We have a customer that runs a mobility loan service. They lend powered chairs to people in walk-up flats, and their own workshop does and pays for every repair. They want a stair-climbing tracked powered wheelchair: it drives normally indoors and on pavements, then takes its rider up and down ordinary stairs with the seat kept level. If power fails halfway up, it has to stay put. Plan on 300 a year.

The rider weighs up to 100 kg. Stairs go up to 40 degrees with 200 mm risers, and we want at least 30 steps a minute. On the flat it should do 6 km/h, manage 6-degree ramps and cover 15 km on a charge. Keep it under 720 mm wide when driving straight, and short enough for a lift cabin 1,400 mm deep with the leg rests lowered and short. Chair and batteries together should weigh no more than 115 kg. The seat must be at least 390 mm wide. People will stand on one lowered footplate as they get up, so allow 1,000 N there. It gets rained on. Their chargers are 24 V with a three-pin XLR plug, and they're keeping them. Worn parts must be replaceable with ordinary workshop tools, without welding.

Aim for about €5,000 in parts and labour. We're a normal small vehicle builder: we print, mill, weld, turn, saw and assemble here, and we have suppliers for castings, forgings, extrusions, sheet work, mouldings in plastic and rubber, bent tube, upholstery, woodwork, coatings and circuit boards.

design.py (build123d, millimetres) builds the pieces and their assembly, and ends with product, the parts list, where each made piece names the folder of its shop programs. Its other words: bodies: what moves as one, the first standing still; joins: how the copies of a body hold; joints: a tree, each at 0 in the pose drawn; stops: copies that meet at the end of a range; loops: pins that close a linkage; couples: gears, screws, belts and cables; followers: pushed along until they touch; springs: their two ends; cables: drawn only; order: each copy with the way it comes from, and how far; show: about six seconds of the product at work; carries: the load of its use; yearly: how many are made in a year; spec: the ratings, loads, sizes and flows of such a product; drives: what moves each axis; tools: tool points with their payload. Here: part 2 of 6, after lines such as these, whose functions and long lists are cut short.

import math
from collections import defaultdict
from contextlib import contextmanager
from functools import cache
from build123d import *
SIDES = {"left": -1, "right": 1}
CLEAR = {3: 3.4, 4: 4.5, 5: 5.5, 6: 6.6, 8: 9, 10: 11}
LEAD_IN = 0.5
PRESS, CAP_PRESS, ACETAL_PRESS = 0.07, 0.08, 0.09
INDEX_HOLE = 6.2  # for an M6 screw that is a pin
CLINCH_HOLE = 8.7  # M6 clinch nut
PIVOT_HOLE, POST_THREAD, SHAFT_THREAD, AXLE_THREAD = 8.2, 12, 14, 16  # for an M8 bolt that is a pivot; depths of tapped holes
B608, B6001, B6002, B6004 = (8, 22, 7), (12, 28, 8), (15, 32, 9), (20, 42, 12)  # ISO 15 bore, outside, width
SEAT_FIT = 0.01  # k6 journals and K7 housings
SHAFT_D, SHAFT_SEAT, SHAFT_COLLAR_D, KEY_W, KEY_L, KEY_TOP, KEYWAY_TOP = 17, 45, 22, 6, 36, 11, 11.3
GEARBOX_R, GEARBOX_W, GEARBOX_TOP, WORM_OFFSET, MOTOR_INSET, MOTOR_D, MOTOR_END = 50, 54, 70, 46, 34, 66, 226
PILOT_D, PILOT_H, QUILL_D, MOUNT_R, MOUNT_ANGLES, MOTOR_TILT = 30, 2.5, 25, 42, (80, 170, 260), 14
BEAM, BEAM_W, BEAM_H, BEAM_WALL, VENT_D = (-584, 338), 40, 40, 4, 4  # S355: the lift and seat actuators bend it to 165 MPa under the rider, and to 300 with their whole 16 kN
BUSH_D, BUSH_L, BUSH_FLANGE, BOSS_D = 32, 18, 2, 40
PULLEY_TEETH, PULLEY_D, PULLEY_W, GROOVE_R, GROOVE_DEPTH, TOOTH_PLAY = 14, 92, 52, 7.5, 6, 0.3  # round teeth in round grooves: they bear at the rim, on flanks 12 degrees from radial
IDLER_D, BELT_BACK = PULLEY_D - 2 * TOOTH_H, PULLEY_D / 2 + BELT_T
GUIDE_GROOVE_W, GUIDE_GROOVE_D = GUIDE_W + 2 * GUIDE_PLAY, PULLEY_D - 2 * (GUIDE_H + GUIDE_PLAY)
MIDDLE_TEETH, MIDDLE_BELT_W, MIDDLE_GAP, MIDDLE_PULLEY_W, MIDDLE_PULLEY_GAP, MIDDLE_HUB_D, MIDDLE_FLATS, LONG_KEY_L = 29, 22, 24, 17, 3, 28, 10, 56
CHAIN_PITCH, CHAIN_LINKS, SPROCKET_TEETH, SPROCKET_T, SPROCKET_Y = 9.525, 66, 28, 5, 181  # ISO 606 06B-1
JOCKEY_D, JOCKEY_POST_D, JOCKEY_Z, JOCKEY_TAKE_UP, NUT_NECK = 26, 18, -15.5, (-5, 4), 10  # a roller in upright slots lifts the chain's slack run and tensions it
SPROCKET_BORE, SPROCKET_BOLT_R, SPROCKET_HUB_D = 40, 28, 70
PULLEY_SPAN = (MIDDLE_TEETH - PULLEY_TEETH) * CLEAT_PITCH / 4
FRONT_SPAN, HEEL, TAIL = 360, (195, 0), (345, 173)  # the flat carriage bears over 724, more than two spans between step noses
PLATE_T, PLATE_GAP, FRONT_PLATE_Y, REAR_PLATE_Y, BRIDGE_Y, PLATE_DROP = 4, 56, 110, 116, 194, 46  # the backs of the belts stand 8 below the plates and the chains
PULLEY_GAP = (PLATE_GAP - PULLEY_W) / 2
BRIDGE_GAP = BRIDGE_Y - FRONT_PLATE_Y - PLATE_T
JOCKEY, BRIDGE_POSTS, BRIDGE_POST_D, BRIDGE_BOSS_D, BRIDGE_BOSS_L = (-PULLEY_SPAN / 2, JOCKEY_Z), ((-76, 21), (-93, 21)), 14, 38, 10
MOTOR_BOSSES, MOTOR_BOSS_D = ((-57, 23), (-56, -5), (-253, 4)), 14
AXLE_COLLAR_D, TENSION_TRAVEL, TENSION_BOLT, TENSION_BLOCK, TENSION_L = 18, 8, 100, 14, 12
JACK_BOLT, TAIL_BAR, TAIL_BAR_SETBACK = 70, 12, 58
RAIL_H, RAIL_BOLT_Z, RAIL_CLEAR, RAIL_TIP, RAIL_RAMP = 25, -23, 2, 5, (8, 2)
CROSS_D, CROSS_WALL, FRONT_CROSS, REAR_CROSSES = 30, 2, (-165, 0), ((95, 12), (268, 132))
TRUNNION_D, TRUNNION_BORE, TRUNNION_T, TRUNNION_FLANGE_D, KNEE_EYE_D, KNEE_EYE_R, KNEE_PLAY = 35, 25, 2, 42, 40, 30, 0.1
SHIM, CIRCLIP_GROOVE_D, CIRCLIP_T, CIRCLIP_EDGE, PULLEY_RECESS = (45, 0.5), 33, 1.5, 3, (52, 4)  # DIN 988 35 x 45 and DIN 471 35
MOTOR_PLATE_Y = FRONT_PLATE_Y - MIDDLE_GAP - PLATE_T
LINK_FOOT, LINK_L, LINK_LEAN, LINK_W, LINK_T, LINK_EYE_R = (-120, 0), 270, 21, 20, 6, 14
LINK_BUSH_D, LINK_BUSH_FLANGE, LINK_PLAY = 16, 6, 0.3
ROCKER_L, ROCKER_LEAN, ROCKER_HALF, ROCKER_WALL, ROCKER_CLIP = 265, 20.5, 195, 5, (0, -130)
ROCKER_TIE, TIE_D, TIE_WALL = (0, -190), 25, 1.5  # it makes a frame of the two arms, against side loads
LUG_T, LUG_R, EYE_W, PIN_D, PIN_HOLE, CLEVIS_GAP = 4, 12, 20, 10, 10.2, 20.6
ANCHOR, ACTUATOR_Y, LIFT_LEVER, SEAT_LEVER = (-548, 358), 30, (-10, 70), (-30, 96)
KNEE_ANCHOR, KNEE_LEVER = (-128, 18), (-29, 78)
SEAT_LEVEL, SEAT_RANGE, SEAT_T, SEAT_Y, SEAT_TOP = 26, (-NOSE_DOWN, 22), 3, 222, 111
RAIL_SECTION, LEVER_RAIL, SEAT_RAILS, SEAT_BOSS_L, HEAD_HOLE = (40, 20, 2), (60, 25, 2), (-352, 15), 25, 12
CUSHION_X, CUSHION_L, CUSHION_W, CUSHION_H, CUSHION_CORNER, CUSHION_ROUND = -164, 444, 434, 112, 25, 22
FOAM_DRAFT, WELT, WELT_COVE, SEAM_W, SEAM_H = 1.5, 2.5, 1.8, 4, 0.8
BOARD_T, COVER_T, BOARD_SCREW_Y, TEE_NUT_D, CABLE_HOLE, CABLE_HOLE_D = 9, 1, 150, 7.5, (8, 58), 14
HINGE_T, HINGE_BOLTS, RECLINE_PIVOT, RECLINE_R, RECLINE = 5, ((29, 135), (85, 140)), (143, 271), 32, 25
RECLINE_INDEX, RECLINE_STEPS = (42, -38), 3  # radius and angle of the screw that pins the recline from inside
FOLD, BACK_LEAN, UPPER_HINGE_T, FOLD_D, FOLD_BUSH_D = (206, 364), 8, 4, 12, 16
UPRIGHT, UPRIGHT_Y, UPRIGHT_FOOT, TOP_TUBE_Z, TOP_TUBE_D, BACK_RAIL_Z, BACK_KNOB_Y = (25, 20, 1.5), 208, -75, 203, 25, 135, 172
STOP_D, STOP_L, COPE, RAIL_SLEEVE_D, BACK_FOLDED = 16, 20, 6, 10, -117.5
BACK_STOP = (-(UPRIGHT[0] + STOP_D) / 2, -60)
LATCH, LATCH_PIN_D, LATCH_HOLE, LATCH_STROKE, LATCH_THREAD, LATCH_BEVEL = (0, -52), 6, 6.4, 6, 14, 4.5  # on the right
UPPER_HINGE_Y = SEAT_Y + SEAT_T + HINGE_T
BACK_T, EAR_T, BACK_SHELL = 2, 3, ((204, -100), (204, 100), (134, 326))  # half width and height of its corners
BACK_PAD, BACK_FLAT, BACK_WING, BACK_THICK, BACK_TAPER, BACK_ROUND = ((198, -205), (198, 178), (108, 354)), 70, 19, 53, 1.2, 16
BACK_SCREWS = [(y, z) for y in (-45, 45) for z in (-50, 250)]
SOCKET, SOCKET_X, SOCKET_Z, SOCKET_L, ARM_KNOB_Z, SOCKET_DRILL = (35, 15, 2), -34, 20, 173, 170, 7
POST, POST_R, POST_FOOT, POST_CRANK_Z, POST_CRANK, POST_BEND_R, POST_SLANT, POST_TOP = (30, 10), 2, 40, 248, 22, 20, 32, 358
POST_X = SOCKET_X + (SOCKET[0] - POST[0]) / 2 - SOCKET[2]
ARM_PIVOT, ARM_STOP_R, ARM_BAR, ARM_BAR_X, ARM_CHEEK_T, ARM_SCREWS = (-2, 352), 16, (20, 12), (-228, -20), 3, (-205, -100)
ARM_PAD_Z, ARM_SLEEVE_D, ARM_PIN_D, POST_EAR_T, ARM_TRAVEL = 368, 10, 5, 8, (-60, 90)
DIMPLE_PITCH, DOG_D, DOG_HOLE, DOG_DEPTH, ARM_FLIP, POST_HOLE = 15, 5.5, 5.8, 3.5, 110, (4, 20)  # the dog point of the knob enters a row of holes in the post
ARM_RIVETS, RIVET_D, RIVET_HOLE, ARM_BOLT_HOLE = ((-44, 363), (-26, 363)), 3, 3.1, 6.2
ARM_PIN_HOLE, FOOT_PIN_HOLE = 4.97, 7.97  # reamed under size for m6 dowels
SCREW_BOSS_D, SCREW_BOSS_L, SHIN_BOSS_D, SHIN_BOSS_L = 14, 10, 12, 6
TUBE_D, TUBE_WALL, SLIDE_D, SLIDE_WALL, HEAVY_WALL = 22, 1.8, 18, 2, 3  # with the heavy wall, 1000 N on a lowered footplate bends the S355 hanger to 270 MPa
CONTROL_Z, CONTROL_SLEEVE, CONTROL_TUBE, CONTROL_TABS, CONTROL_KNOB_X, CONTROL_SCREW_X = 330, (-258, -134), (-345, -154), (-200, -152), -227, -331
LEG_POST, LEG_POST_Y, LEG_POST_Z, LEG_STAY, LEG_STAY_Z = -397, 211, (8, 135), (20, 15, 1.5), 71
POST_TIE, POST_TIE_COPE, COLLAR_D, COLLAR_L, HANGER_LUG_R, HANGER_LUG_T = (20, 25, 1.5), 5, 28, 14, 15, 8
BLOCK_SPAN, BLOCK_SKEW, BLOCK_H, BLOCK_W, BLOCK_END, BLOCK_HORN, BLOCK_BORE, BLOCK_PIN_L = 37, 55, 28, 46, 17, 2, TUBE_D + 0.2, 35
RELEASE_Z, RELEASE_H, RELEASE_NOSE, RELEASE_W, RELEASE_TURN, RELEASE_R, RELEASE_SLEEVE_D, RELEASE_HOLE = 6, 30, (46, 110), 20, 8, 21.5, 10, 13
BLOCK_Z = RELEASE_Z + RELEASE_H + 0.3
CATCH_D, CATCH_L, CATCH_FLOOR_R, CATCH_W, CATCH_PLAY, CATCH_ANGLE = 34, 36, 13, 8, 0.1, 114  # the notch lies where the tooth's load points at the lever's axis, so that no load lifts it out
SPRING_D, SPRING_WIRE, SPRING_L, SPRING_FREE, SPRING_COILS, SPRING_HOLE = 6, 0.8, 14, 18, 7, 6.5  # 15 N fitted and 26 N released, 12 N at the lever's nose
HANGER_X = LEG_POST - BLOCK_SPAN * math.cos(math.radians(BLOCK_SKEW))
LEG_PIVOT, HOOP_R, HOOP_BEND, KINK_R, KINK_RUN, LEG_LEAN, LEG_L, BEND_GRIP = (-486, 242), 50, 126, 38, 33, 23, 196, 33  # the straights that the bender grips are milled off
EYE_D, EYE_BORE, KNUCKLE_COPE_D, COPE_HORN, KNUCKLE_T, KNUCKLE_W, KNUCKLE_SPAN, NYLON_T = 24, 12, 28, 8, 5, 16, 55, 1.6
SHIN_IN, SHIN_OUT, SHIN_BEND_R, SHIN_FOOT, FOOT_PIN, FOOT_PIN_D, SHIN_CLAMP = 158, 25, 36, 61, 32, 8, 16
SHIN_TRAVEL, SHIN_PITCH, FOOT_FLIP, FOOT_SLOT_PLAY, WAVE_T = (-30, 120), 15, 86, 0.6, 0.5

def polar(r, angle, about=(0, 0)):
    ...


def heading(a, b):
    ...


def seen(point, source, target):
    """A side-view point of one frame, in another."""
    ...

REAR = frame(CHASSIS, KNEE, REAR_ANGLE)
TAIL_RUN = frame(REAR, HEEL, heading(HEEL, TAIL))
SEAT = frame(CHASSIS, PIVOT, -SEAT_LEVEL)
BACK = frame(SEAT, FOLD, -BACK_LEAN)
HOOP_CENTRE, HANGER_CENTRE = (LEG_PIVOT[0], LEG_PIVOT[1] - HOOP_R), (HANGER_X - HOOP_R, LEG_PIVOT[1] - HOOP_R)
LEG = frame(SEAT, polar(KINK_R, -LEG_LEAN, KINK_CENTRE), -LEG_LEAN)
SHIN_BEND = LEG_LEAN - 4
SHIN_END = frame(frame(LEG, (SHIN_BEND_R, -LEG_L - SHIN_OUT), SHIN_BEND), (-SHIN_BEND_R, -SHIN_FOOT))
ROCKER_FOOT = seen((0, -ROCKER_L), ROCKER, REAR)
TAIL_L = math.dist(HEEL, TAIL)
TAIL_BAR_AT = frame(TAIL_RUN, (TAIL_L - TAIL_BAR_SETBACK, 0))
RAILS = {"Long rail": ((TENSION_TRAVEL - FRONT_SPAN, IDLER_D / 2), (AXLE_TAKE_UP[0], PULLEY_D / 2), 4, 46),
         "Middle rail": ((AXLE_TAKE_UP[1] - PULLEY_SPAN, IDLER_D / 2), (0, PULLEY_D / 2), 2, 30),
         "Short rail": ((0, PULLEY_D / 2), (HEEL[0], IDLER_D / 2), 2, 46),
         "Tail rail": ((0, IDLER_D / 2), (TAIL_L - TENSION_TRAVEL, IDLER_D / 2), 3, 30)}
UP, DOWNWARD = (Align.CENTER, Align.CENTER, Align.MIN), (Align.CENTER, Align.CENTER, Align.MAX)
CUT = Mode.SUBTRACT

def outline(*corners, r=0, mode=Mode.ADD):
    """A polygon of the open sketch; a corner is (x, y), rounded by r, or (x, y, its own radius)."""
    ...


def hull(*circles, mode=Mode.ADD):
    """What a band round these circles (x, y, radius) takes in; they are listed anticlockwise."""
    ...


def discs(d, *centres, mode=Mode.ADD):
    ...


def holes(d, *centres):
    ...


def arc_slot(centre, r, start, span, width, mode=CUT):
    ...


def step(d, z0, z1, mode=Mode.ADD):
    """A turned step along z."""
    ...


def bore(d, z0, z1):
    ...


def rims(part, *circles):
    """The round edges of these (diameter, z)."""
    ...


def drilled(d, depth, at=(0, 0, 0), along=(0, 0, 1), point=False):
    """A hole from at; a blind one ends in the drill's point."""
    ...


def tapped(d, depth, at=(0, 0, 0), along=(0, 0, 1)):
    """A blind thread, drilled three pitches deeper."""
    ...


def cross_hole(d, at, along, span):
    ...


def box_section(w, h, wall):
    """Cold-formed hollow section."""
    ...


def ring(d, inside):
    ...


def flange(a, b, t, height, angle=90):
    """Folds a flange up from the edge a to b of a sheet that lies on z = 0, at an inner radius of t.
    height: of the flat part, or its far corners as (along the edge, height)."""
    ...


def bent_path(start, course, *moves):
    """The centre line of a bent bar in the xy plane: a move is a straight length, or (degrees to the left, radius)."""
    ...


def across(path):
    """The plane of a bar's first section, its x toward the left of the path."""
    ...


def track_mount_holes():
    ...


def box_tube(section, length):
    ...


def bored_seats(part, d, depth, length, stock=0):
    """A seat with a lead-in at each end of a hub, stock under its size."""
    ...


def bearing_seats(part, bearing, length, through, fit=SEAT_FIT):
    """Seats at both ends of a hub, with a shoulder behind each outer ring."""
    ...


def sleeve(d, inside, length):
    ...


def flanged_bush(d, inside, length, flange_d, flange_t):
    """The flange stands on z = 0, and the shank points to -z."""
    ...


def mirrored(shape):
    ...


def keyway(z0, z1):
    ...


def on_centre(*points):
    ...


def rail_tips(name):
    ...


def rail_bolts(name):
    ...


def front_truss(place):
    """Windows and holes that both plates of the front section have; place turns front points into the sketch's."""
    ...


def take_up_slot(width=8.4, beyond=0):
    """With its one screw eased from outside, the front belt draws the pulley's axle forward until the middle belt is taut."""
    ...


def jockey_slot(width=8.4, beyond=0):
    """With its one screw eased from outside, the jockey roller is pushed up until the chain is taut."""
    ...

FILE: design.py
FRONT_NOSE = [(-60, 12, 10), (-168, 52, 8), (-270, 14, 20), (-FRONT_SPAN - 22, 16, 14), (-FRONT_SPAN - 34, -26, 20), (-FRONT_SPAN - 10, -PLATE_DROP, 20)]


# Along its top run and round its wheels the middle belt lies between two plates with its whole thickness; along the bottom, where the load holds it on its rail, with its teeth.
MIDDLE_GUARD = [(BELT_BACK, -PLATE_DROP, PLATE_DROP - 1), (BELT_BACK, BELT_BACK, BELT_BACK - 1), (-PULLEY_SPAN - BELT_BACK, BELT_BACK, BELT_BACK - 20)]


def guard_windows():
    outline((-150, 12), (-108, -8), (-108, 38), (-186, 38), (-186, 18), r=6, mode=CUT)
    outline((-152, -12), (-122, -12), (-122, -34), (-186, -34), (-186, -18), r=6, mode=CUT)


def make_front_inner_plate():
    with BuildPart() as part:
        with BuildSketch():
            outline(*on_centre(*FRONT_NOSE[1:]), *MIDDLE_GUARD, (-PULLEY_SPAN - BELT_BACK, FRONT_NOSE[0][1], 5))
            front_truss(on_centre)
            guard_windows()
            holes(CROSS_D + 0.3, *on_centre(FRONT_CROSS))
            holes(TRUNNION_D, (0, 0))
            holes(8.4, *BRIDGE_POSTS, *MOTOR_BOSSES)
            holes(6, *rail_bolts("Middle rail"))
            take_up_slot()
            jockey_slot(NUT_NECK + 0.2, NUT_NECK / 2)
        extrude(amount=PLATE_T)
    return part.part


def make_motor_plate():
    """It carries the track gearmotor, inboard of the middle belt"""
    x, z = MOTOR_BOSSES[2]
    with BuildPart() as part:
        with BuildSketch():
            outline((-PULLEY_SPAN - 30, -PLATE_DROP, 30), *MIDDLE_GUARD[:2], (-PULLEY_SPAN - 30, BELT_BACK, 30), (x - 14, z + 10, 12), (x - 14, z - 10, 12))
            guard_windows()
            holes(PILOT_D + 0.3, (0, 0))
            holes(CLEAR[6], *track_mount_holes(), *rail_bolts("Middle rail"))
            holes(CLEAR[8], *MOTOR_BOSSES)
            take_up_slot(MIDDLE_FLATS + 0.2, 5)
        extrude(amount=PLATE_T)
    return part.part


def make_motor_boss():
    return tapped_boss(MOTOR_BOSS_D, 8, MIDDLE_GAP)


def make_front_outer_plate():
    with BuildPart() as part:
        with BuildSketch():
            outline(*FRONT_NOSE, (-8, -PLATE_DROP, 4), (-44, -22, 30), (-44, 6, 4))
            front_truss(lambda *points: points)
            holes(16, FRONT_CROSS)
        extrude(amount=PLATE_T)
    return part.part


def make_bridge_plate():
    with BuildPart() as part:
        with BuildSketch():
            hull((-PULLEY_SPAN - 42, -10, 20), (JOCKEY[0], -11, 22), (0, 0, 26), (JOCKEY[0], 12, 22), (-PULLEY_SPAN, 4, 24))
            holes(8.4, *BRIDGE_POSTS)
            take_up_slot()
            jockey_slot()
            holes(BRIDGE_BOSS_D + 0.2, (0, 0))
        extrude(amount=PLATE_T)
    return part.part


def bridge_boss(stock):
    seat = B6001[1] - SEAT_FIT - stock
    with BuildPart() as part:
        step(BRIDGE_BOSS_D, 0, BRIDGE_BOSS_L)
        bore(24, 0, BRIDGE_BOSS_L)
        bore(seat, BRIDGE_BOSS_L - B6001[2], BRIDGE_BOSS_L)
        chamfer(rims(part, (seat, BRIDGE_BOSS_L)), LEAD_IN + stock / 2)
        chamfer(rims(part, (BRIDGE_BOSS_D, BRIDGE_BOSS_L), (BRIDGE_BOSS_D, 0)), LEAD_IN)
    return part.part


def make_bridge_boss():
    return bridge_boss(0)


def make_bridge_post():
    with BuildPart() as part:
        step(BRIDGE_POST_D, 0, BRIDGE_GAP)
        chamfer(rims(part, (BRIDGE_POST_D, 0), (BRIDGE_POST_D, BRIDGE_GAP)), LEAD_IN)
        tapped(8, AXLE_THREAD)
        tapped(8, AXLE_THREAD, (0, 0, BRIDGE_GAP), (0, 0, -1))
    return part.part


def make_jockey_post():
    return sleeve(JOCKEY_POST_D, 8.4, BRIDGE_GAP)


def make_jockey_roller():
    return sleeve(JOCKEY_D, JOCKEY_POST_D + 0.5, BRIDGE_GAP - 2 * LINK_PLAY)


def on_tail(*points):
    return [(*seen(p[:2], TAIL_RUN, REAR), *p[2:]) for p in points]


REAR_RAIL_BOLTS = [*rail_bolts("Short rail"), *on_tail(*rail_bolts("Tail rail"))]
REAR_SKID = [(HEEL[0] + PLATE_DROP * math.tan(math.radians(heading(HEEL, TAIL) / 2)), -PLATE_DROP, PLATE_DROP), *on_tail((TAIL_L + 8, -PLATE_DROP, 20), (TAIL_L + 32, -20, 20), (TAIL_L + 22, 24, 16))]


def rear_holes():
    holes(8.4, HEEL)
    holes(10.2, ROCKER_FOOT)
    holes(CLEAR[6], *REAR_RAIL_BOLTS)
    with Locations(seen((0, 0), TAIL_BAR_AT, REAR)):
        Rectangle(TAIL_BAR + 0.4, TAIL_BAR + 0.4, rotation=heading(HEEL, TAIL), mode=CUT)
    hull(*((*end, CLEAR[8] / 2) for end in on_tail((TAIL_L - TENSION_TRAVEL, 0), (TAIL_L + TENSION_TRAVEL / 2, 0))), mode=CUT)


def make_rear_inner_plate():
    with BuildPart() as part:
        with BuildSketch():
            outline((0, -KNEE_EYE_R + 3, 0), (40, -24, 10), (50, -PLATE_DROP, 10), *REAR_SKID, (130, 70, 60), (0, KNEE_EYE_R - 1, 0))
            Circle(KNEE_EYE_R)
            rear_holes()
            holes(KNEE_EYE_D, (0, 0))
            holes(CROSS_D + 0.3, *REAR_CROSSES)
            hull((42, 1, 8), (62, 4, 10), mode=CUT)
            outline((122, -8), (172, -8), (176, 22), (122, 22), r=8, mode=CUT)
            outline((178, 34), (213, 20), (273, 90), (246, 112), (178, 76), r=8, mode=CUT)
        extrude(amount=PLATE_T)
    return part.part


def make_rear_outer_plate():
    with BuildPart() as part:
        with BuildSketch():
            outline((48, -PLATE_DROP, 6), *REAR_SKID, (140, 68, 40), (66, 26, 10))
            rear_holes()
            outline((84, -8), (172, -8), (170, 24), (104, 24), (84, 12), r=6, mode=CUT)
            outline((188, 26), (216, 24), (288, 108), (274, 122), (188, 54), r=6, mode=CUT)
        extrude(amount=PLATE_T)
    return part.part


def make_cross_tube():
    with BuildPart() as part:
        with BuildSketch():
            ring(CROSS_D, CROSS_D - 2 * CROSS_WALL)
        extrude(amount=2 * REAR_PLATE_Y + PLATE_T)
    return part.part


def lever(reach, collar_d):
    """A lug that is threaded on a tube and welded to it."""
    with BuildPart() as part:
        with BuildSketch():
            hull((0, 0, collar_d / 2 + 7), (reach, 0, LUG_R))
            holes(collar_d + 0.3, (0, 0))
            holes(PIN_HOLE, (reach, 0))
        extrude(amount=LUG_T)
    return part.part


def make_knee_anchor():
    return lever(math.dist(FRONT_CROSS, KNEE_ANCHOR), CROSS_D)


def make_knee_lever():
    return lever(math.dist(REAR_CROSSES[0], KNEE_LEVER), CROSS_D)


def make_lift_lever():
    return lever(math.hypot(*LIFT_LEVER), BOSS_D)


def make_knee_bush():
    """It is pressed into the rear plate from inside, and its flange is shut in between the two plates."""
    return flanged_bush(KNEE_EYE_D + PRESS, TRUNNION_D + 0.12, PLATE_T, KNEE_EYE_D + 8, REAR_PLATE_Y - FRONT_PLATE_Y - PLATE_T - SHIM[1] - KNEE_PLAY)


CIRCLIP_Y = REAR_PLATE_Y + PLATE_T + KNEE_PLAY + SHIM[1]
CIRCLIP_GROOVE = (CIRCLIP_Y - FRONT_PLATE_Y - KNEE_PLAY, CIRCLIP_Y - FRONT_PLATE_Y + CIRCLIP_T)


def make_knee_trunnion():
    """The knee turns on it. It is pressed into the front plate, and holds both plates between its flange and a circlip; shims are chosen to suit the two weldments."""
    d, end = TRUNNION_D - 0.03, CIRCLIP_GROOVE[1] + CIRCLIP_EDGE
    with BuildPart() as part:
        step(TRUNNION_FLANGE_D, -TRUNNION_T, 0)
        step(TRUNNION_D + PRESS, 0, PLATE_T - LEAD_IN)
        with Locations((0, 0, PLATE_T)):
            Cone((TRUNNION_D + PRESS) / 2, d / 2, LEAD_IN, align=DOWNWARD)
        step(d, PLATE_T, CIRCLIP_GROOVE[0])
        step(CIRCLIP_GROOVE_D, *CIRCLIP_GROOVE)
        step(d, CIRCLIP_GROOVE[1], end)
        bore(TRUNNION_BORE, -TRUNNION_T, end)
        chamfer(rims(part, (d, end), (TRUNNION_BORE, end), (TRUNNION_FLANGE_D, -TRUNNION_T)), LEAD_IN)
    return part.part


def sprocket_bolts():
    return [polar(SPROCKET_BOLT_R, 60 + k * 120) for k in range(3)]


GUIDE_GROOVE = ((PULLEY_W - GUIDE_GROOVE_W) / 2, (PULLEY_W + GUIDE_GROOVE_W) / 2)


def grooved_drum(d):
    step(d, 0, GUIDE_GROOVE[0])
    step(GUIDE_GROOVE_D, *GUIDE_GROOVE)
    step(d, GUIDE_GROOVE[1], PULLEY_W)


def tooth_grooves(width):
    with PolarLocations(PULLEY_D / 2 - GROOVE_DEPTH + GROOVE_R, PULLEY_TEETH):
        Cylinder(GROOVE_R, width, align=UP, mode=CUT)


def toothed_drum(part, length):
    """A belt pulley with the flange and spigot for its sprocket."""
    face = length - SPROCKET_T
    grooved_drum(PULLEY_D)
    step(SPROCKET_HUB_D, PULLEY_W, face)
    step(SPROCKET_BORE, face, length)
    chamfer(rims(part, (PULLEY_D, 0), (PULLEY_D, PULLEY_W), (SPROCKET_BORE, length)), LEAD_IN)
    tooth_grooves(PULLEY_W)
    for x, y in sprocket_bolts():
        tapped(6, SHAFT_THREAD, (x, y, face), (0, 0, -1))


FRONT_PULLEY_Y, REAR_PULLEY_Y = FRONT_PLATE_Y + PLATE_T + PULLEY_GAP, REAR_PLATE_Y + PLATE_T + PULLEY_GAP
FRONT_PULLEY_L, DRIVE_PULLEY_L = (SPROCKET_Y + SPROCKET_T - y for y in (FRONT_PULLEY_Y, REAR_PULLEY_Y))
OUTBOARD_BEARING_Y = BRIDGE_Y + BRIDGE_BOSS_L - B6001[2]
DRIVE_SEAT_END = PULLEY_RECESS[1] + SHAFT_SEAT
MIDDLE_PULLEY_Y = FRONT_PLATE_Y - MIDDLE_PULLEY_GAP
MIDDLE_PULLEY_L = MIDDLE_PULLEY_Y - MOTOR_PLATE_Y - PILOT_H


def make_drive_pulley():
    """Its recess clears the knee's circlip."""
    with BuildPart() as part:
        toothed_drum(part, DRIVE_PULLEY_L)
        bore(PULLEY_RECESS[0], 0, PULLEY_RECESS[1])
        bore(SHAFT_D, 0, DRIVE_SEAT_END)
        bore(28, DRIVE_SEAT_END, DRIVE_PULLEY_L)
        chamfer(rims(part, (PULLEY_RECESS[0], 0), (SHAFT_D, PULLEY_RECESS[1]), (28, DRIVE_PULLEY_L)), LEAD_IN)
        keyway(0, DRIVE_SEAT_END)
    return part.part


def make_middle_pulley():
    """It is clamped between the track shaft's collar and the gearbox's hollow shaft"""
    with BuildPart() as part:
        step(PULLEY_D, 0, MIDDLE_PULLEY_W)
        step(MIDDLE_HUB_D, MIDDLE_PULLEY_W, MIDDLE_PULLEY_L)
        bore(SHAFT_D, 0, MIDDLE_PULLEY_L)
        chamfer(rims(part, (PULLEY_D, 0), (PULLEY_D, MIDDLE_PULLEY_W), (MIDDLE_HUB_D, MIDDLE_PULLEY_L), (SHAFT_D, 0)), LEAD_IN)
        tooth_grooves(MIDDLE_PULLEY_W)
        keyway(0, MIDDLE_PULLEY_L)
    return part.part


TRACK_COLLAR, TRACK_SHAFT_END = (MIDDLE_PULLEY_Y - MOTOR_PLATE_Y, REAR_PULLEY_Y + PULLEY_RECESS[1] - MOTOR_PLATE_Y), BRIDGE_Y + BRIDGE_BOSS_L - MOTOR_PLATE_Y - 0.5
KEY_SEATS = {"Long key": (TRACK_COLLAR[0] - 1 - LONG_KEY_L / 2, LONG_KEY_L), "Key": (TRACK_COLLAR[1] + SHAFT_SEAT / 2, KEY_L)}  # middle and length


def make_track_shaft():
    """It is plugged into the gearbox's hollow shaft, and keyed to that and to both pulleys."""
    d, start, seat_end = SHAFT_D - 0.02, 0.5 - GEARBOX_W, TRACK_COLLAR[1] + SHAFT_SEAT - 0.5
    with BuildPart() as part:
        step(d, start, seat_end)
        step(SHAFT_COLLAR_D, *TRACK_COLLAR)
        step(B6001[0], seat_end, TRACK_SHAFT_END)
        chamfer(rims(part, (d, start), (d, seat_end), (B6001[0], TRACK_SHAFT_END)), LEAD_IN)
        with BuildSketch(Plane.YZ.offset(KEY_TOP - KEY_W)):
            for z, length in KEY_SEATS.values():
                with Locations((0, z)):
                    SlotOverall(length, KEY_W, rotation=90)
        extrude(amount=KEY_W, mode=CUT)
        tapped(6, SHAFT_THREAD, (0, 0, start))
        tapped(6, SHAFT_THREAD, (0, 0, TRACK_SHAFT_END), (0, 0, -1))
    return part.part


def make_drive_sleeve():
    with BuildPart() as part:
        length = OUTBOARD_BEARING_Y - REAR_PULLEY_Y - DRIVE_SEAT_END
        step(22, 0, 6)
        step(16.5, 6, length)
        bore(B6001[0] + 0.2, 0, length)
        chamfer(rims(part, (B6001[0] + 0.2, 0), (22, 0)), 0.3)
    return part.part


def make_front_pulley():
    with BuildPart() as part:
        toothed_drum(part, FRONT_PULLEY_L)
        bearing_seats(part, B6002, FRONT_PULLEY_L, 28)
    return part.part


def make_idler():
    with BuildPart() as part:
        grooved_drum(IDLER_D)
        chamfer(rims(part, (IDLER_D, 0), (IDLER_D, PULLEY_W)), 1)
        bearing_seats(part, B6002, PULLEY_W, 28, ACETAL_PRESS)
    return part.part


MIDDLE_IDLER_W = MIDDLE_GAP - 2 * PULLEY_GAP


def make_middle_idler():
    with BuildPart() as part:
        step(IDLER_D, 0, MIDDLE_IDLER_W)
        chamfer(rims(part, (IDLER_D, 0), (IDLER_D, MIDDLE_IDLER_W)), 1)
        bearing_seats(part, B6002, MIDDLE_IDLER_W, 28, ACETAL_PRESS)
    return part.part


def dead_axle(length, hub, start=0):
    """It spaces two plates, and its collar lies between the inner rings of a hub."""
    d = B6002[0] + SEAT_FIT
    with BuildPart() as part:
        step(d, start, length)
        step(AXLE_COLLAR_D, PULLEY_GAP + B6002[2], PULLEY_GAP + hub - B6002[2])
        chamfer(rims(part, (d, start), (d, length)), LEAD_IN)
    return part.part


def make_idler_axle():
    with BuildPart() as part:
        add(dead_axle(PLATE_GAP, PULLEY_W))
        tapped(8, AXLE_THREAD)
        tapped(8, AXLE_THREAD, (0, 0, PLATE_GAP), (0, 0, -1))
    return part.part


def make_pulley_axle():
    """One screw passes through it from outside into the middle axle, and clamps both its ends."""
    with BuildPart() as part:
        add(dead_axle(BRIDGE_GAP, FRONT_PULLEY_L))
        bore(8.4, 0, BRIDGE_GAP)
    return part.part


def middle_axle_blank():
    with BuildPart() as part:
        add(dead_axle(MIDDLE_GAP, MIDDLE_IDLER_W, -PLATE_T))
        bore(8, -PLATE_T, MIDDLE_GAP)
    return part.part


def make_middle_axle():
    """It is the nut of that screw; its flats run in the motor plate's slot, and keep it from turning"""
    with BuildPart() as part:
        add(middle_axle_blank())
        with Locations(*((0, k * (MIDDLE_FLATS + B6002[0]) / 2, 0) for k in (-1, 1))):
            Box(2 * B6002[0], B6002[0], PLATE_T, align=DOWNWARD, mode=CUT)
    return part.part


def slide_rail(name, width=PLATE_GAP):
    """It backs the belt's lower run, and its ends reach in under the wheels."""
    (start, end), sole, (run, rise) = rail_tips(name), -IDLER_D / 2, RAIL_RAMP
    with BuildPart() as part:
        with BuildSketch():
            outline((start, sole + rise), (start + run, sole), (end - run, sole), (end, sole + rise), (end, sole + RAIL_H), (start, sole + RAIL_H))
            for x, r in RAILS[name][:2]:
                holes(2 * (r + RAIL_CLEAR), (x, 0))
            holes(CLEAR[6], *rail_bolts(name))
        extrude(amount=width)
    return part.part


def grooved_rail(name):
    with BuildPart() as part:
        add(slide_rail(name))
        with Locations((0, -GUIDE_GROOVE_D / 2, PLATE_GAP / 2)):
            Box(2 * FRONT_SPAN, RAIL_H, GUIDE_GROOVE_W, align=(Align.CENTER, Align.MAX, Align.CENTER), mode=CUT)
    return part.part


def make_middle_rail():
    """Its notch clears the jockey roller's nut"""
    with BuildPart() as part:
        add(slide_rail("Middle rail", MIDDLE_GAP))
        drilled(30, MIDDLE_GAP, (*JOCKEY, 0))
    return part.part


def make_long_rail():
    return grooved_rail("Long rail")


def make_short_rail():
    return grooved_rail("Short rail")


def make_tail_rail():
    return grooved_rail("Tail rail")


JACK_REACH = (PLATE_GAP + TENSION_BLOCK) / 2 + PLATE_T
TAIL_BAR_L = 2 * JACK_REACH + TENSION_BLOCK


def make_tension_bar():
    """It passes both rear plates, and holds the two bolts that push the tail idler out."""
    with BuildPart() as part:
        Box(TAIL_BAR, TAIL_BAR, TAIL_BAR_L)
        for z in (-JACK_REACH, JACK_REACH):
            cross_hole(6, (0, 0, z), (1, 0, 0), TAIL_BAR)
    return part.part


def make_tension_block():
    with BuildPart() as part:
        Box(TENSION_BLOCK, TENSION_BLOCK, TENSION_L, align=UP)
        bore(6, 0, TENSION_L)
    return part.part


def make_outer_tension_block():
    return make_tension_block()


def make_link_spacer():
    return sleeve(18, 10.5, PLATE_GAP)


def make_link_bush():
    return flanged_bush(LINK_BUSH_D - 0.06, 10.2, LINK_T + LINK_PLAY, 22, LINK_BUSH_FLANGE)


def make_carriage_link():
    with BuildPart() as part:
        with BuildSketch():
            outline((-LINK_W / 2, 0), (LINK_W / 2, 0), (LINK_W / 2, LINK_L), (-LINK_W / 2, LINK_L))
            discs(2 * LINK_EYE_R, (0, 0), (0, LINK_L))
            holes(LINK_BUSH_D, (0, 0), (0, LINK_L))
        extrude(amount=LINK_T)
    return part.part


def rocker_tube(stock):
    with BuildPart() as part:
        with BuildSketch():
            ring(BOSS_D, BOSS_D - 2 * ROCKER_WALL)
        extrude(amount=2 * ROCKER_HALF)
        bored_seats(part, BUSH_D, BUSH_L + 2, 2 * ROCKER_HALF, stock)
    return part.part


def make_rocker_tube():
    return rocker_tube(0)


ARM_OF_ROCKER_Y = REAR_PLATE_Y - LINK_BUSH_FLANGE - LINK_T - LINK_PLAY / 2


def make_rocker_tie():
    with BuildPart() as part:
        with BuildSketch():
            ring(TIE_D, TIE_D - 2 * TIE_WALL)
        extrude(amount=2 * ARM_OF_ROCKER_Y)
    return part.part


def make_rocker_arm():
    with BuildPart() as part:
        with BuildSketch():
            hull((0, -ROCKER_L, LINK_EYE_R + 1), (0, 0, BOSS_D / 2 + 7))
            holes(BOSS_D + 0.3, (0, 0))
            holes(LINK_BUSH_D, (0, -ROCKER_L))
            holes(CLEAR[6], ROCKER_CLIP, ROCKER_TIE)  # the second vents the tie
        extrude(amount=LINK_T)
    return part.part


CLEVIS_W = CLEVIS_GAP + 2 * LUG_T
CLIP_GROOVE_D, CLIP_T = 8, 1  # DIN 6799 8
CLIP_GROOVE = (-CLEVIS_W - CLIP_T - 0.45, -CLEVIS_W - 0.4)


def make_clevis_pin():
    end = -CLEVIS_W - 4.5
    with BuildPart() as part:
        step(14, 0, 3)
        step(PIN_D, CLIP_GROOVE[1], 0)
        step(CLIP_GROOVE_D, *CLIP_GROOVE)
        step(PIN_D, end, CLIP_GROOVE[0])
        chamfer(rims(part, (PIN_D, end), (14, 3)), LEAD_IN)
    return part.part


# ---------------------------------------------------------------- seat


def make_seat_side():
    with BuildPart() as part:
        with BuildSketch():
            outline((LEG_POST - 4, SEAT_TOP, 2), (LEG_POST - 4, 96, 2), (-366, 96, 20), (-150, -22, 40), (18, -30, 26), (100, 122, 10), (100, 152, 8), (16, 148, 8), (8, SEAT_TOP, 6))
            outline((-288, 87), (-156, 14), (-156, 87), r=11, mode=CUT)
            outline((-132, 87), (-132, 2), (-62, 2), (-62, 87), r=11, mode=CUT)
            holes(BOSS_D + 0.3, (0, 0))
            holes(8.4, *HINGE_BOLTS)
            holes(CABLE_HOLE_D, CABLE_HOLE)
        extrude(amount=SEAT_T)
    return part.part


def cushion_rail(section):
    """The heads of the cushion's screws pass its lower wall."""
    with BuildPart() as part:
        add(box_tube(section, 2 * SEAT_Y))
        for y in (-BOARD_SCREW_Y, BOARD_SCREW_Y):
            cross_hole(CLEAR[6], (0, 0, SEAT_Y + y), (0, 1, 0), section[1])
            drilled(HEAD_HOLE, section[1], (0, 0, SEAT_Y + y), (0, -1, 0))
    return part.part


def make_seat_rail():
    return cushion_rail(RAIL_SECTION)


def make_lever_rail():
    return cushion_rail(LEVER_RAIL)


def seat_boss(stock):
    with BuildPart() as part:
        step(BOSS_D, 0, SEAT_BOSS_L)
        bored_seats(part, BUSH_D, SEAT_BOSS_L, SEAT_BOSS_L, stock)
    return part.part


def make_seat_boss():
    return seat_boss(0)

def make_seat_lever():
    front, under = SEAT_RAILS[1] - LEVER_RAIL[0] / 2, SEAT_TOP - LEVER_RAIL[1]
    with BuildPart() as part:
        with BuildSketch():
            hull((*SEAT_LEVER, LUG_R), (front, under - 6, 8), (front + 44, under - 1, 6), (front, SEAT_TOP - 8, 6))
            outline((front, under), (front + LEVER_RAIL[0], under), (front + LEVER_RAIL[0], SEAT_TOP + 10), (front, SEAT_TOP + 10), mode=CUT)
            holes(PIN_HOLE, SEAT_LEVER)
        extrude(amount=LUG_T)
    return part.part


def board_screws():
    return [(x - CUSHION_X, s * BOARD_SCREW_Y) for x in SEAT_RAILS for s in SIDES.values()]


def make_seat_board():
    with BuildPart() as part:
        with BuildSketch():
            RectangleRounded(CUSHION_L - 2 * COVER_T, CUSHION_W - 2 * COVER_T, CUSHION_CORNER - COVER_T)
            holes(TEE_NUT_D, *board_screws())
        extrude(amount=BOARD_T)
    return part.part


def seat_pad(inset):
    with BuildPart() as part:
        with BuildSketch(Plane.XY.offset(BOARD_T)):
            RectangleRounded(CUSHION_L - 2 * inset, CUSHION_W - 2 * inset, CUSHION_CORNER - inset)
        extrude(amount=CUSHION_H - inset - BOARD_T, taper=FOAM_DRAFT)
        fillet(part.edges().group_by(Axis.Z)[-1], CUSHION_ROUND - inset)
    return part.part


def make_seat_foam():
    return seat_pad(COVER_T)


def seamed_seat(inset):
    """The pad with the raised seam between its top panel and its sides."""
    z = CUSHION_H - CUSHION_ROUND - SEAM_W
    crest = inset + (z - BOARD_T) * math.tan(math.radians(FOAM_DRAFT)) - SEAM_H
    with BuildPart() as part:
        with BuildSketch(Plane.XY.offset(z)):
            RectangleRounded(CUSHION_L - 2 * crest, CUSHION_W - 2 * crest, CUSHION_CORNER - crest)
        extrude(amount=SEAM_W, both=True, taper=math.degrees(math.atan2(1.5 * SEAM_H, SEAM_W)))
        add(seat_pad(inset))
    return part.part


def make_seat_cover():
    with BuildPart() as part:
        add(seamed_seat(0))
        add(seamed_seat(COVER_T), mode=CUT)
        extrude(part.faces().sort_by(Axis.Z)[0], amount=BOARD_T)
    return part.part


# ---------------------------------------------------------------- backrest

RECLINE_CLAMP, RECLINE_PIN = polar(RECLINE_R, 0, RECLINE_PIVOT), polar(*RECLINE_INDEX, RECLINE_PIVOT)
STOP_BOLT = seen(BACK_STOP, BACK, SEAT)


def make_lower_hinge():
    """Two M8 bolts clamp the upper hinge to it, and an M6 screw in one of its row of holes carries the rider's push, 2.1 kN a side."""
    with BuildPart() as part:
        with BuildSketch():
            outline((15, 122, 8), (112, 126, 30), (178, 188, 30), (184, 250, 20), (184, 278, 6), (166, 290, 10), (132, 288, 14), (100, 200, 30), (88, 162, 20), (17, 150, 10))
            holes(8.4, RECLINE_PIVOT, *HINGE_BOLTS)
            holes(5, (135, 233), (170, 213))
            holes(INDEX_HOLE, *(polar(RECLINE_INDEX[0], RECLINE_INDEX[1] - k * RECLINE / (RECLINE_STEPS - 1), RECLINE_PIVOT) for k in range(RECLINE_STEPS)))
            arc_slot(RECLINE_PIVOT, RECLINE_R, -RECLINE, RECLINE, 8.2)
        extrude(amount=HINGE_T)
    return part.part


def upper_hinge(latch):
    with BuildPart() as part:
        with BuildSketch():
            hull((130, 259, 4), (180, 236, 4), (194, 282, 4), (*FOLD, 15), (137, 276, 8))
            if latch:
                discs(26, seen(LATCH, BACK, SEAT))
                holes(10.2, seen(LATCH, BACK, SEAT))
            holes(8.4, RECLINE_PIVOT, RECLINE_CLAMP, STOP_BOLT)
            holes(CLEAR[6], FOLD)
            holes(6, RECLINE_PIN)
        extrude(amount=UPPER_HINGE_T)
    return part.part


def make_upper_hinge_left():
    return upper_hinge(latch=False)


def make_upper_hinge_right():
    return upper_hinge(latch=True)


def make_back_stop():
    return tapped_boss(STOP_D, 8, STOP_L)


def make_fold_axle():
    length = 2 * UPPER_HINGE_Y
    with BuildPart() as part:
        step(FOLD_D, 0, length)
        chamfer(rims(part, (FOLD_D, 0), (FOLD_D, length)), LEAD_IN)
        tapped(6, AXLE_THREAD)
        tapped(6, AXLE_THREAD, (0, 0, length), (0, 0, -1))
    return part.part


FOLD_FLANGE = UPPER_HINGE_Y - UPRIGHT_Y - UPRIGHT[1] / 2 - 0.3


def make_fold_bush():
    return flanged_bush(FOLD_BUSH_D + PRESS, FOLD_D + 0.1, UPRIGHT[1], 20, FOLD_FLANGE)


def make_upright():
    with BuildPart() as part:
        with BuildSketch(Plane.XY.offset(UPRIGHT_FOOT)):
            box_section(*UPRIGHT)
        extrude(amount=TOP_TUBE_Z - TOP_TUBE_D / 2 + COPE - UPRIGHT_FOOT)
        cross_hole(TOP_TUBE_D, (0, 0, TOP_TUBE_Z), (0, 1, 0), UPRIGHT[1])
        cross_hole(FOLD_BUSH_D, (0, 0, 0), (0, 1, 0), UPRIGHT[1])
        cross_hole(LATCH_HOLE, (LATCH[0], 0, LATCH[1]), (0, 1, 0), UPRIGHT[1])
    return part.part


BACK_RAIL_HALF, TOP_TUBE_HALF = UPRIGHT_Y - UPRIGHT[1] / 2, UPRIGHT_Y + UPRIGHT[1] / 2


def make_back_rail():
    with BuildPart() as part:
        with BuildSketch():
            box_section(*UPRIGHT)
        extrude(amount=2 * BACK_RAIL_HALF)
        for y in (-BACK_KNOB_Y, BACK_KNOB_Y):
            cross_hole(RAIL_SLEEVE_D + 0.2, (0, 0, BACK_RAIL_HALF + y), (1, 0, 0), UPRIGHT[0])
    return part.part


def make_rail_sleeve():
    """It keeps the knob from crushing the rail"""
    return sleeve(RAIL_SLEEVE_D, CLEAR[6], UPRIGHT[0])


def make_top_tube():
    with BuildPart() as part:
        with BuildSketch():
            ring(TOP_TUBE_D, TOP_TUBE_D - 2 * UPRIGHT[2])
        extrude(amount=2 * TOP_TUBE_HALF)
    return part.part


def both_halves(corners):
    return [*corners, *((-c[0], *c[1:]) for c in reversed(corners))]


def make_back_shell():
    low, waist, top = BACK_SHELL
    slope, relief = math.dist(waist, top), 4
    with BuildPart() as part:
        with BuildSketch():
            outline(*both_halves(BACK_SHELL))
            holes(CLEAR[6], *BACK_SCREWS)
            holes(CLINCH_HOLE, (-BACK_KNOB_Y, BACK_RAIL_Z), (BACK_KNOB_Y, BACK_RAIL_Z))
        extrude(amount=BACK_T)
        start, end, reach = polar(relief, heading(waist, top), waist), polar(-relief, heading(waist, top), top), slope - 2 * relief
        wing = [(reach, 16), (66, 36), (0, 18)]
        flange(low, (waist[0], waist[1] - relief), BACK_T, 18)
        flange(start, end, BACK_T, wing)
        flange((-end[0], end[1]), (-start[0], start[1]), BACK_T, [(reach - x, h) for x, h in reversed(wing)])
        flange((-waist[0], waist[1] - relief), (-low[0], low[1]), BACK_T, 18)
    return part.part


def make_headrest_ear():
    back = -UPRIGHT[0] / 2
    with BuildPart() as part:
        with BuildSketch():
            outline((back, 232, 0), (10, 232, 6), (37, 340, 30), (37, 392, 17.5), (1, 392, 17.5), (1, 334, 6), (back, 322, 0))
            holes(CLEAR[6], (19, 374))
        extrude(amount=EAR_T)
    return part.part


def wing_rise(y):
    """How far the back board's front face stands ahead of its flat back, at y from the middle."""
    return BACK_T + max(0, y - BACK_FLAT - BACK_T * math.tan(math.radians(BACK_WING / 2))) * math.tan(math.radians(BACK_WING))


def make_back_board():
    (half, bottom), (_, shoulder), (top_half, top) = BACK_PAD
    inset = 6
    reach, top_reach = ((y - BACK_FLAT - inset) / math.cos(math.radians(BACK_WING)) for y in (half, top_half))
    wing = [(top - bottom - 2 * inset, top_reach), (shoulder - bottom - inset, reach), (0, reach)]
    with BuildPart() as part:
        with BuildSketch():
            outline(*both_halves([(BACK_FLAT, bottom + inset), (BACK_FLAT, top - inset)]))
            holes(CLINCH_HOLE, *BACK_SCREWS)
        extrude(amount=BACK_T)
        flange((BACK_FLAT, bottom + inset), (BACK_FLAT, top - inset), BACK_T, wing, BACK_WING)
        flange((-BACK_FLAT, top - inset), (-BACK_FLAT, bottom + inset), BACK_T, [(wing[0][0] - x, h) for x, h in reversed(wing)], BACK_WING)
    return part.part


def behind_pad():
    """All that lies behind the front face of the back board."""
    wide, knuckle = BACK_PAD[0][0] + 10, BACK_FLAT + BACK_T * math.tan(math.radians(BACK_WING / 2))
    with BuildPart() as part:
        with BuildSketch(Plane.XZ):
            outline(*both_halves([(wide, -40), (wide, wing_rise(wide)), (knuckle, BACK_T)]))
        extrude(amount=400, both=True)
    return part.part


def back_block(inset, depth):
    """The cushion with sharp edges: hollow in front, narrower and thinner toward the top; its sides lie inset, and its face depth, further in."""
    sag = wing_rise(BACK_PAD[0][0]) - 2 * BACK_T
    hollow = (BACK_PAD[0][0] ** 2 + sag ** 2) / 2 / sag
    with BuildPart() as part:
        with BuildSketch(Plane.XY.offset(-6)):
            outline(*both_halves([(*corner, radius) for corner, radius in zip(BACK_PAD, (24, 140, 44))]))
            if inset:
                offset(amount=-inset)
        extrude(amount=2.4 * BACK_THICK, taper=FOAM_DRAFT)
        add(Pos(0, 0, BACK_T + BACK_THICK + hollow) * Rot(90 - BACK_TAPER, 0, 0) * Rot(0, 0, 90) * Pos(0, 0, -500) * Solid.make_cylinder(hollow + depth, 1000), mode=CUT)
    return part.part


def hollow_face(block):
    return block.faces().filter_by(GeomType.CYLINDER).sort_by(SortBy.AREA)[-1]


def back_pad(inset, on_board=True):
    with BuildPart() as part:
        add(back_block(inset, inset))
        fillet(hollow_face(part).edges(), BACK_ROUND - inset)
        if on_board:
            add(behind_pad(), mode=CUT)
    return part.part


def make_back_foam():
    return back_pad(COVER_T)


def back_seam(inset):
    """The raised seam between the front panel and the sides."""
    rings = [hollow_face(back_block(inset - rise, BACK_ROUND + k * SEAM_W)).outer_wire() for k, rise in ((1, -SEAM_H / 2), (2, SEAM_H), (3, -SEAM_H / 2))]
    return Solid(Shell.make_loft([*rings, rings[0]], ruled=True)).fix()


def welted_pad(inset, rise, cove):
    """The cushion with its seam, on a winged ledge into which its sides sweep out."""
    with BuildPart() as part:
        add(back_pad(-WELT, on_board=False))
        add(behind_pad().moved(Pos(0, 0, rise)), mode=Mode.INTERSECT)
        add(back_pad(inset, on_board=False))
        fillet(part.edges(Select.NEW), cove)
        add(part.part.fuse(back_seam(inset), tol=1e-3), mode=Mode.REPLACE)
        add(behind_pad().moved(Pos(0, 0, rise - 4)), mode=CUT)
    return part.part


def make_back_cover():
    """The cloth turns outward at its edge into a narrow welt."""
    with BuildPart() as part:
        add(welted_pad(0, COVER_T, WELT_COVE - COVER_T))
        add([welted_pad(COVER_T, 0, WELT_COVE), behind_pad()], mode=CUT)
    return part.part


# ---------------------------------------------------------------- armrests

POST_CORNER = (POST_R - POST[0] / 2, POST[1] / 2 - POST_R)  # centre of the rounded edge that the knob screw bears on
SOCKET_CORNER = (SOCKET[2] + 0.5 - SOCKET[0] / 2, SOCKET[1] / 2 - SOCKET[2] - 0.5)


def make_arm_socket_right():
    with BuildPart() as part:
        with BuildSketch():
            box_section(*SOCKET)
        extrude(amount=SOCKET_L)
        drilled(CLEAR[8], SOCKET_DRILL, (*polar(SOCKET[2] + 0.5, 135, SOCKET_CORNER), ARM_KNOB_Z - SOCKET_Z), (*polar(-1, 135), 0), point=True)
    return part.part


def make_arm_socket_left():
    return mirrored(make_arm_socket_right())


def tapped_boss(d, thread, length):
    with BuildPart() as part:
        step(d, 0, length)
        bore(thread, 0, length)
        chamfer(rims(part, (d, length)), LEAD_IN)
    return part.part


def make_screw_boss():
    return tapped_boss(SCREW_BOSS_D, 8, SCREW_BOSS_L)


def make_shin_boss():
    return tapped_boss(SHIN_BOSS_D, 6, SHIN_BOSS_L)


POST_RISE = 2 * POST_BEND_R * math.sin(math.radians(POST_CRANK)) + POST_SLANT * math.cos(math.radians(POST_CRANK))
POST_PATH = ((0, POST_FOOT), 90, POST_CRANK_Z - POST_FOOT, (-POST_CRANK, POST_BEND_R), POST_SLANT, (POST_CRANK, POST_BEND_R), POST_TOP - POST_CRANK_Z - POST_RISE)


def post_dimples():
    """Mouth and direction of each hole for the knob; both outer corners have a row, so that one piece fits both sides."""
    ways = [Vector(-1, 0, k).normalized() for k in (-1, 1)]
    return [(Vector(POST_CORNER[1], ARM_KNOB_Z - lift, math.copysign(POST_CORNER[0], -way.Z)) - way * POST_R, way) for way in ways for lift in range(ARM_TRAVEL[0], ARM_TRAVEL[1] + 1, DIMPLE_PITCH)]


POST_HOLE_AT = (*polar(POST_HOLE[1], 90 - POST_CRANK, polar(POST_BEND_R, 180 - POST_CRANK, (POST_BEND_R, POST_CRANK_Z))), 0)


def make_arm_post():
    path = bent_path(*POST_PATH)
    with BuildPart() as part:
        with BuildSketch(across(path)):
            RectangleRounded(POST[1], POST[0], POST_R)
        sweep(path=path)
        for at, way in post_dimples():
            drilled(DOG_HOLE, DOG_DEPTH, at, way, point=True)
        cross_hole(POST_HOLE[0], POST_HOLE_AT, (0, 0, 1), POST[0])  # for a cable tie
    return part.part


def make_post_ear():
    x, z = ARM_PIVOT
    root, face = POST_X + POST[0] / 2, polar(ARM_STOP_R, -ARM_FLIP, ARM_PIVOT)[0] - ARM_PIN_D / 2
    with BuildPart() as part:
        with BuildSketch():
            outline((root, z - 24), (face, z - 20, 2), (face, z), (x, z + 10), (root, POST_TOP))
            discs(20, ARM_PIVOT)
            holes(ARM_SLEEVE_D, ARM_PIVOT)
        extrude(amount=POST_EAR_T)
    return part.part


def make_arm_sleeve():
    return sleeve(ARM_SLEEVE_D - 0.06, ARM_BOLT_HOLE, ARM_BAR[1])


def make_arm_cheek():
    x, z = ARM_PIVOT
    with BuildPart() as part:
        with BuildSketch():
            outline((-110, POST_TOP + 1, 2), (-60, POST_TOP - 9, 40), (x + 6, z - 16, 14), (x + 27, z + 1, 3), (x + 12, ARM_PAD_Z - 0.5, 4), (-110, ARM_PAD_Z - 0.5, 2))
            holes(ARM_BOLT_HOLE, ARM_PIVOT)
            holes(RIVET_HOLE, *ARM_RIVETS)
            holes(ARM_PIN_HOLE, (x + ARM_STOP_R, z))
        extrude(amount=ARM_CHEEK_T)
    return part.part


def make_arm_bar():
    with BuildPart() as part:
        with BuildSketch(Plane.YZ.offset(ARM_BAR_X[0])):
            Rectangle(ARM_BAR[1], ARM_BAR[0], align=(Align.CENTER, Align.MIN))
        extrude(amount=ARM_BAR_X[1] - ARM_BAR_X[0])
        for x in ARM_SCREWS:
            drilled(CLEAR[5], ARM_BAR[0], (x, 0, 0))
        for x, z in ARM_RIVETS:
            cross_hole(RIVET_HOLE, (x, 0, z - POST_TOP), (0, 1, 0), ARM_BAR[1])
    return part.part


def make_control_tab():
    with BuildPart() as part:
        with BuildSketch():
            outline((-8, CONTROL_Z - 6), (8, CONTROL_Z - 6), (8, ARM_PAD_Z - 1), (-8, ARM_PAD_Z - 1), r=3)
        extrude(amount=ARM_CHEEK_T)
    return part.part


def make_control_sleeve():
    with BuildPart() as part:
        with BuildSketch(Plane.YZ.offset(CONTROL_SLEEVE[0])):
            ring(TUBE_D, TUBE_D - 2 * TUBE_WALL)
        extrude(amount=CONTROL_SLEEVE[1] - CONTROL_SLEEVE[0])
        drilled(CLEAR[8], TUBE_D, (CONTROL_KNOB_X, 0, 0), (0, 0, -1))
    return part.part


def make_control_tube():
    with BuildPart() as part:
        with BuildSketch(Plane.YZ.offset(CONTROL_TUBE[0])):
            ring(SLIDE_D, SLIDE_D - 2 * SLIDE_WALL)
        extrude(amount=CONTROL_TUBE[1] - CONTROL_TUBE[0])
        cross_hole(CLEAR[6], (CONTROL_SCREW_X, 0, 0), (0, 0, 1), SLIDE_D)
    return part.part


# ---------------------------------------------------------------- leg rests


def make_leg_post():
    with BuildPart() as part:
        with BuildSketch():
            ring(TUBE_D, TUBE_D - 2 * HEAVY_WALL)
        extrude(amount=LEG_POST_Z[1] - LEG_POST_Z[0])
    return part.part


POST_TIE_HALF = LEG_POST_Y - TUBE_D / 2 + POST_TIE_COPE


def make_post_tie():
    """It keeps the two posts upright under a foot's weight."""
    with BuildPart() as part:
        with BuildSketch(Plane.XY.offset(-POST_TIE_HALF)):
            box_section(*POST_TIE)
        extrude(amount=2 * POST_TIE_HALF)
        for s in SIDES.values():
            cross_hole(TUBE_D, (0, 0, s * LEG_POST_Y), (0, 1, 0), POST_TIE[1])
        drilled(VENT_D, POST_TIE[1], (0, 0, 0), (0, -1, 0))  # weld vent
    return part.part


def make_hanger_lug():
    """The leg rest hangs by it on the post's collar, swings on it, and lifts off."""
    with BuildPart() as part:
        with BuildSketch():
            hull((0, 0, HANGER_LUG_R), (-BLOCK_SPAN, 0, TUBE_D / 2 - 1))
            holes(TUBE_D, (-BLOCK_SPAN, 0))
            holes(BLOCK_BORE, (0, 0))
        extrude(amount=HANGER_LUG_T)
    return part.part


LEG_STAY_L = 112


def make_leg_stay():
    return box_tube(LEG_STAY, LEG_STAY_L)


CATCH_NOTCH = RELEASE_Z + RELEASE_H - LEG_POST_Z[0]


def post_catch_blank():
    return sleeve(CATCH_D, TUBE_D + 0.2, CATCH_L)


def make_post_catch():
    """The release lever's tooth drops into its notch, whose roof keeps the leg rest from lifting off."""
    with BuildPart() as part:
        add(post_catch_blank())
        with BuildSketch(Plane.YZ.offset(CATCH_FLOOR_R)):
            hull(*((0, z, CATCH_W / 2 + CATCH_PLAY) for z in (-CATCH_W, CATCH_NOTCH)))
        extrude(amount=CATCH_D, mode=CUT)
    return part.part


def hanger_block_blank():
    """The hanger stands at the origin, and the post on the x axis."""
    horn, lobe = BLOCK_SPAN - BLOCK_HORN, RELEASE_R + 7
    with BuildPart() as part:
        with BuildSketch():
            outline((-BLOCK_END, -12, 14), (-6, -lobe, 7), (8, -lobe, 7), (horn, -BLOCK_W / 2, 2), (horn, BLOCK_W / 2, 2), (8, lobe, 7), (-6, lobe, 7), (-BLOCK_END, 12, 14))
            holes(CATCH_D + 0.3, (BLOCK_SPAN, 0))
            holes(BLOCK_BORE, (0, 0))
        extrude(amount=BLOCK_H)
    return part.part


def make_hanger_block():
    """It is pinned to the hanger, and the weight on the leg rest presses its saddle against the post's catch; it is tapped on both sides, so that one piece fits left and right."""
    with BuildPart() as part:
        add(hanger_block_blank())
        drilled(FOOT_PIN_D, BLOCK_END + BLOCK_SPAN, (-BLOCK_END, 0, BLOCK_H / 2), (1, 0, 0))
        for k in (-1, 1):
            tapped(6, AXLE_THREAD, (0, k * RELEASE_R, 0))
    return part.part


RELEASE_STOP = polar(RELEASE_R, -90 - RELEASE_TURN / 2)
SPRING_SEAT, RELEASE_BACK = -RELEASE_SLEEVE_D / 2 - SPRING_L, 10
SPRING_DEPTH = RELEASE_BACK - SPRING_SEAT - 0.15  # the spring's end sits in the drill's point


def release_lever_blank():
    """It turns on the hanger's foot at the origin; the post stands on the x axis."""
    def on_tooth(r, beside, radius):
        return (*polar(beside, CATCH_ANGLE - 90, polar(r, CATCH_ANGLE, (BLOCK_SPAN, 0))), radius)

    def on_nose(beside):
        return (*polar(beside, RELEASE_NOSE[1] - 90, polar(*RELEASE_NOSE)), 7)

    tip, half = CATCH_FLOOR_R + 0.3, CATCH_W / 2
    with BuildPart() as part:
        with BuildSketch():
            outline((RELEASE_BACK, -RELEASE_R - 10, 6), (RELEASE_BACK, -RELEASE_R + 5, 6), (16.5, -7, 8), on_tooth(23, -14, 5.2), on_tooth(23, -half, 5.2), on_tooth(tip, -half, 0.8), on_tooth(tip, half, 0.8), on_tooth(34, half, 6), (2, 26, 6),
                    on_nose(RELEASE_W / 2), on_nose(-RELEASE_W / 2), (-16, 8, 20), (-17, -6, 6), (SPRING_SEAT - 6, -RELEASE_R + 6, 6), (SPRING_SEAT - 6, -RELEASE_R - 10, 8))
            holes(BLOCK_BORE, (0, 0))
            holes(RELEASE_HOLE, RELEASE_STOP)
        extrude(amount=RELEASE_H)
    return part.part


def make_release_lever():
    """Pushed inward, its nose draws the tooth out of the catch. Its spring lies in a cross hole, and presses on the sleeve that limits its turn."""
    with BuildPart() as part:
        add(release_lever_blank())
        drilled(SPRING_HOLE, SPRING_DEPTH, (RELEASE_BACK, -RELEASE_R, RELEASE_H / 2), (-1, 0, 0), point=True)
    return part.part


def make_release_sleeve():
    return sleeve(RELEASE_SLEEVE_D, CLEAR[6], BLOCK_Z - RELEASE_Z)


def make_release_spring():
    return make_ring(SPRING_D - 2 * SPRING_WIRE, SPRING_D, SPRING_L)


HANGER_PATH = ((HANGER_X, LEG_POST_Z[0]), 90, HANGER_CENTRE[1] - LEG_POST_Z[0], (90, HOOP_R), BEND_GRIP)
LEG_PATH = ((LEG_PIVOT[0] + BEND_GRIP, LEG_PIVOT[1]), 180, BEND_GRIP, (HOOP_BEND, HOOP_R), KINK_RUN, (90 - HOOP_BEND - LEG_LEAN, KINK_R), LEG_L)
SHIN_PATH = ((0, SHIN_IN - LEG_L), -90, SHIN_IN + SHIN_OUT, (SHIN_BEND, SHIN_BEND_R), SHIN_FOOT)
SHIN_CLAMP_AT = (*seen((0, SHIN_CLAMP - LEG_L), LEG, SEAT), 0)
SHIN_HOLES = [(0, SHIN_CLAMP - LEG_L + out, 0) for out in range(SHIN_TRAVEL[0], SHIN_TRAVEL[1] + 1, SHIN_PITCH)]
FOOT_PIN_AT = (*seen((0, FOOT_PIN), SHIN_END, LEG), 0)


def bent_tube(path, d, wall):
    with BuildSketch(across(path)) as section:
        ring(d, d - 2 * wall)
    sweep(section.sketch, path=path)


def cope(d, way):
    """Cuts a tube's end off round the pivot, with blunt horns; way is the side on which the offcut lies."""
    with BuildSketch() as cut:
        discs(d, LEG_PIVOT)
        with Locations((LEG_PIVOT[0] + way * (BEND_GRIP - COPE_HORN + 1) / 2, LEG_PIVOT[1])):
            Rectangle(BEND_GRIP + COPE_HORN + 1, KNUCKLE_COPE_D)
    extrude(cut.sketch, amount=TUBE_D, both=True, mode=CUT)


BLOCK_PIN_AT = (HANGER_X, BLOCK_Z + BLOCK_H / 2, 0)


def hanger(s):
    """Left and right differ in the slant of the hole for the block's pin."""
    with BuildPart() as part:
        bent_tube(bent_path(*HANGER_PATH), TUBE_D, HEAVY_WALL)
        cope(EYE_D, -1)
        cross_hole(FOOT_PIN_HOLE, BLOCK_PIN_AT, block_pin_way(s), TUBE_D + 2)
    return part.part


def block_pin_way(s):
    x, z = polar(1, -s * BLOCK_SKEW)
    return x, 0, z


def make_hanger_left():
    return hanger(-1)


def make_hanger_right():
    return hanger(1)


EYE_L = TUBE_D - LINK_PLAY
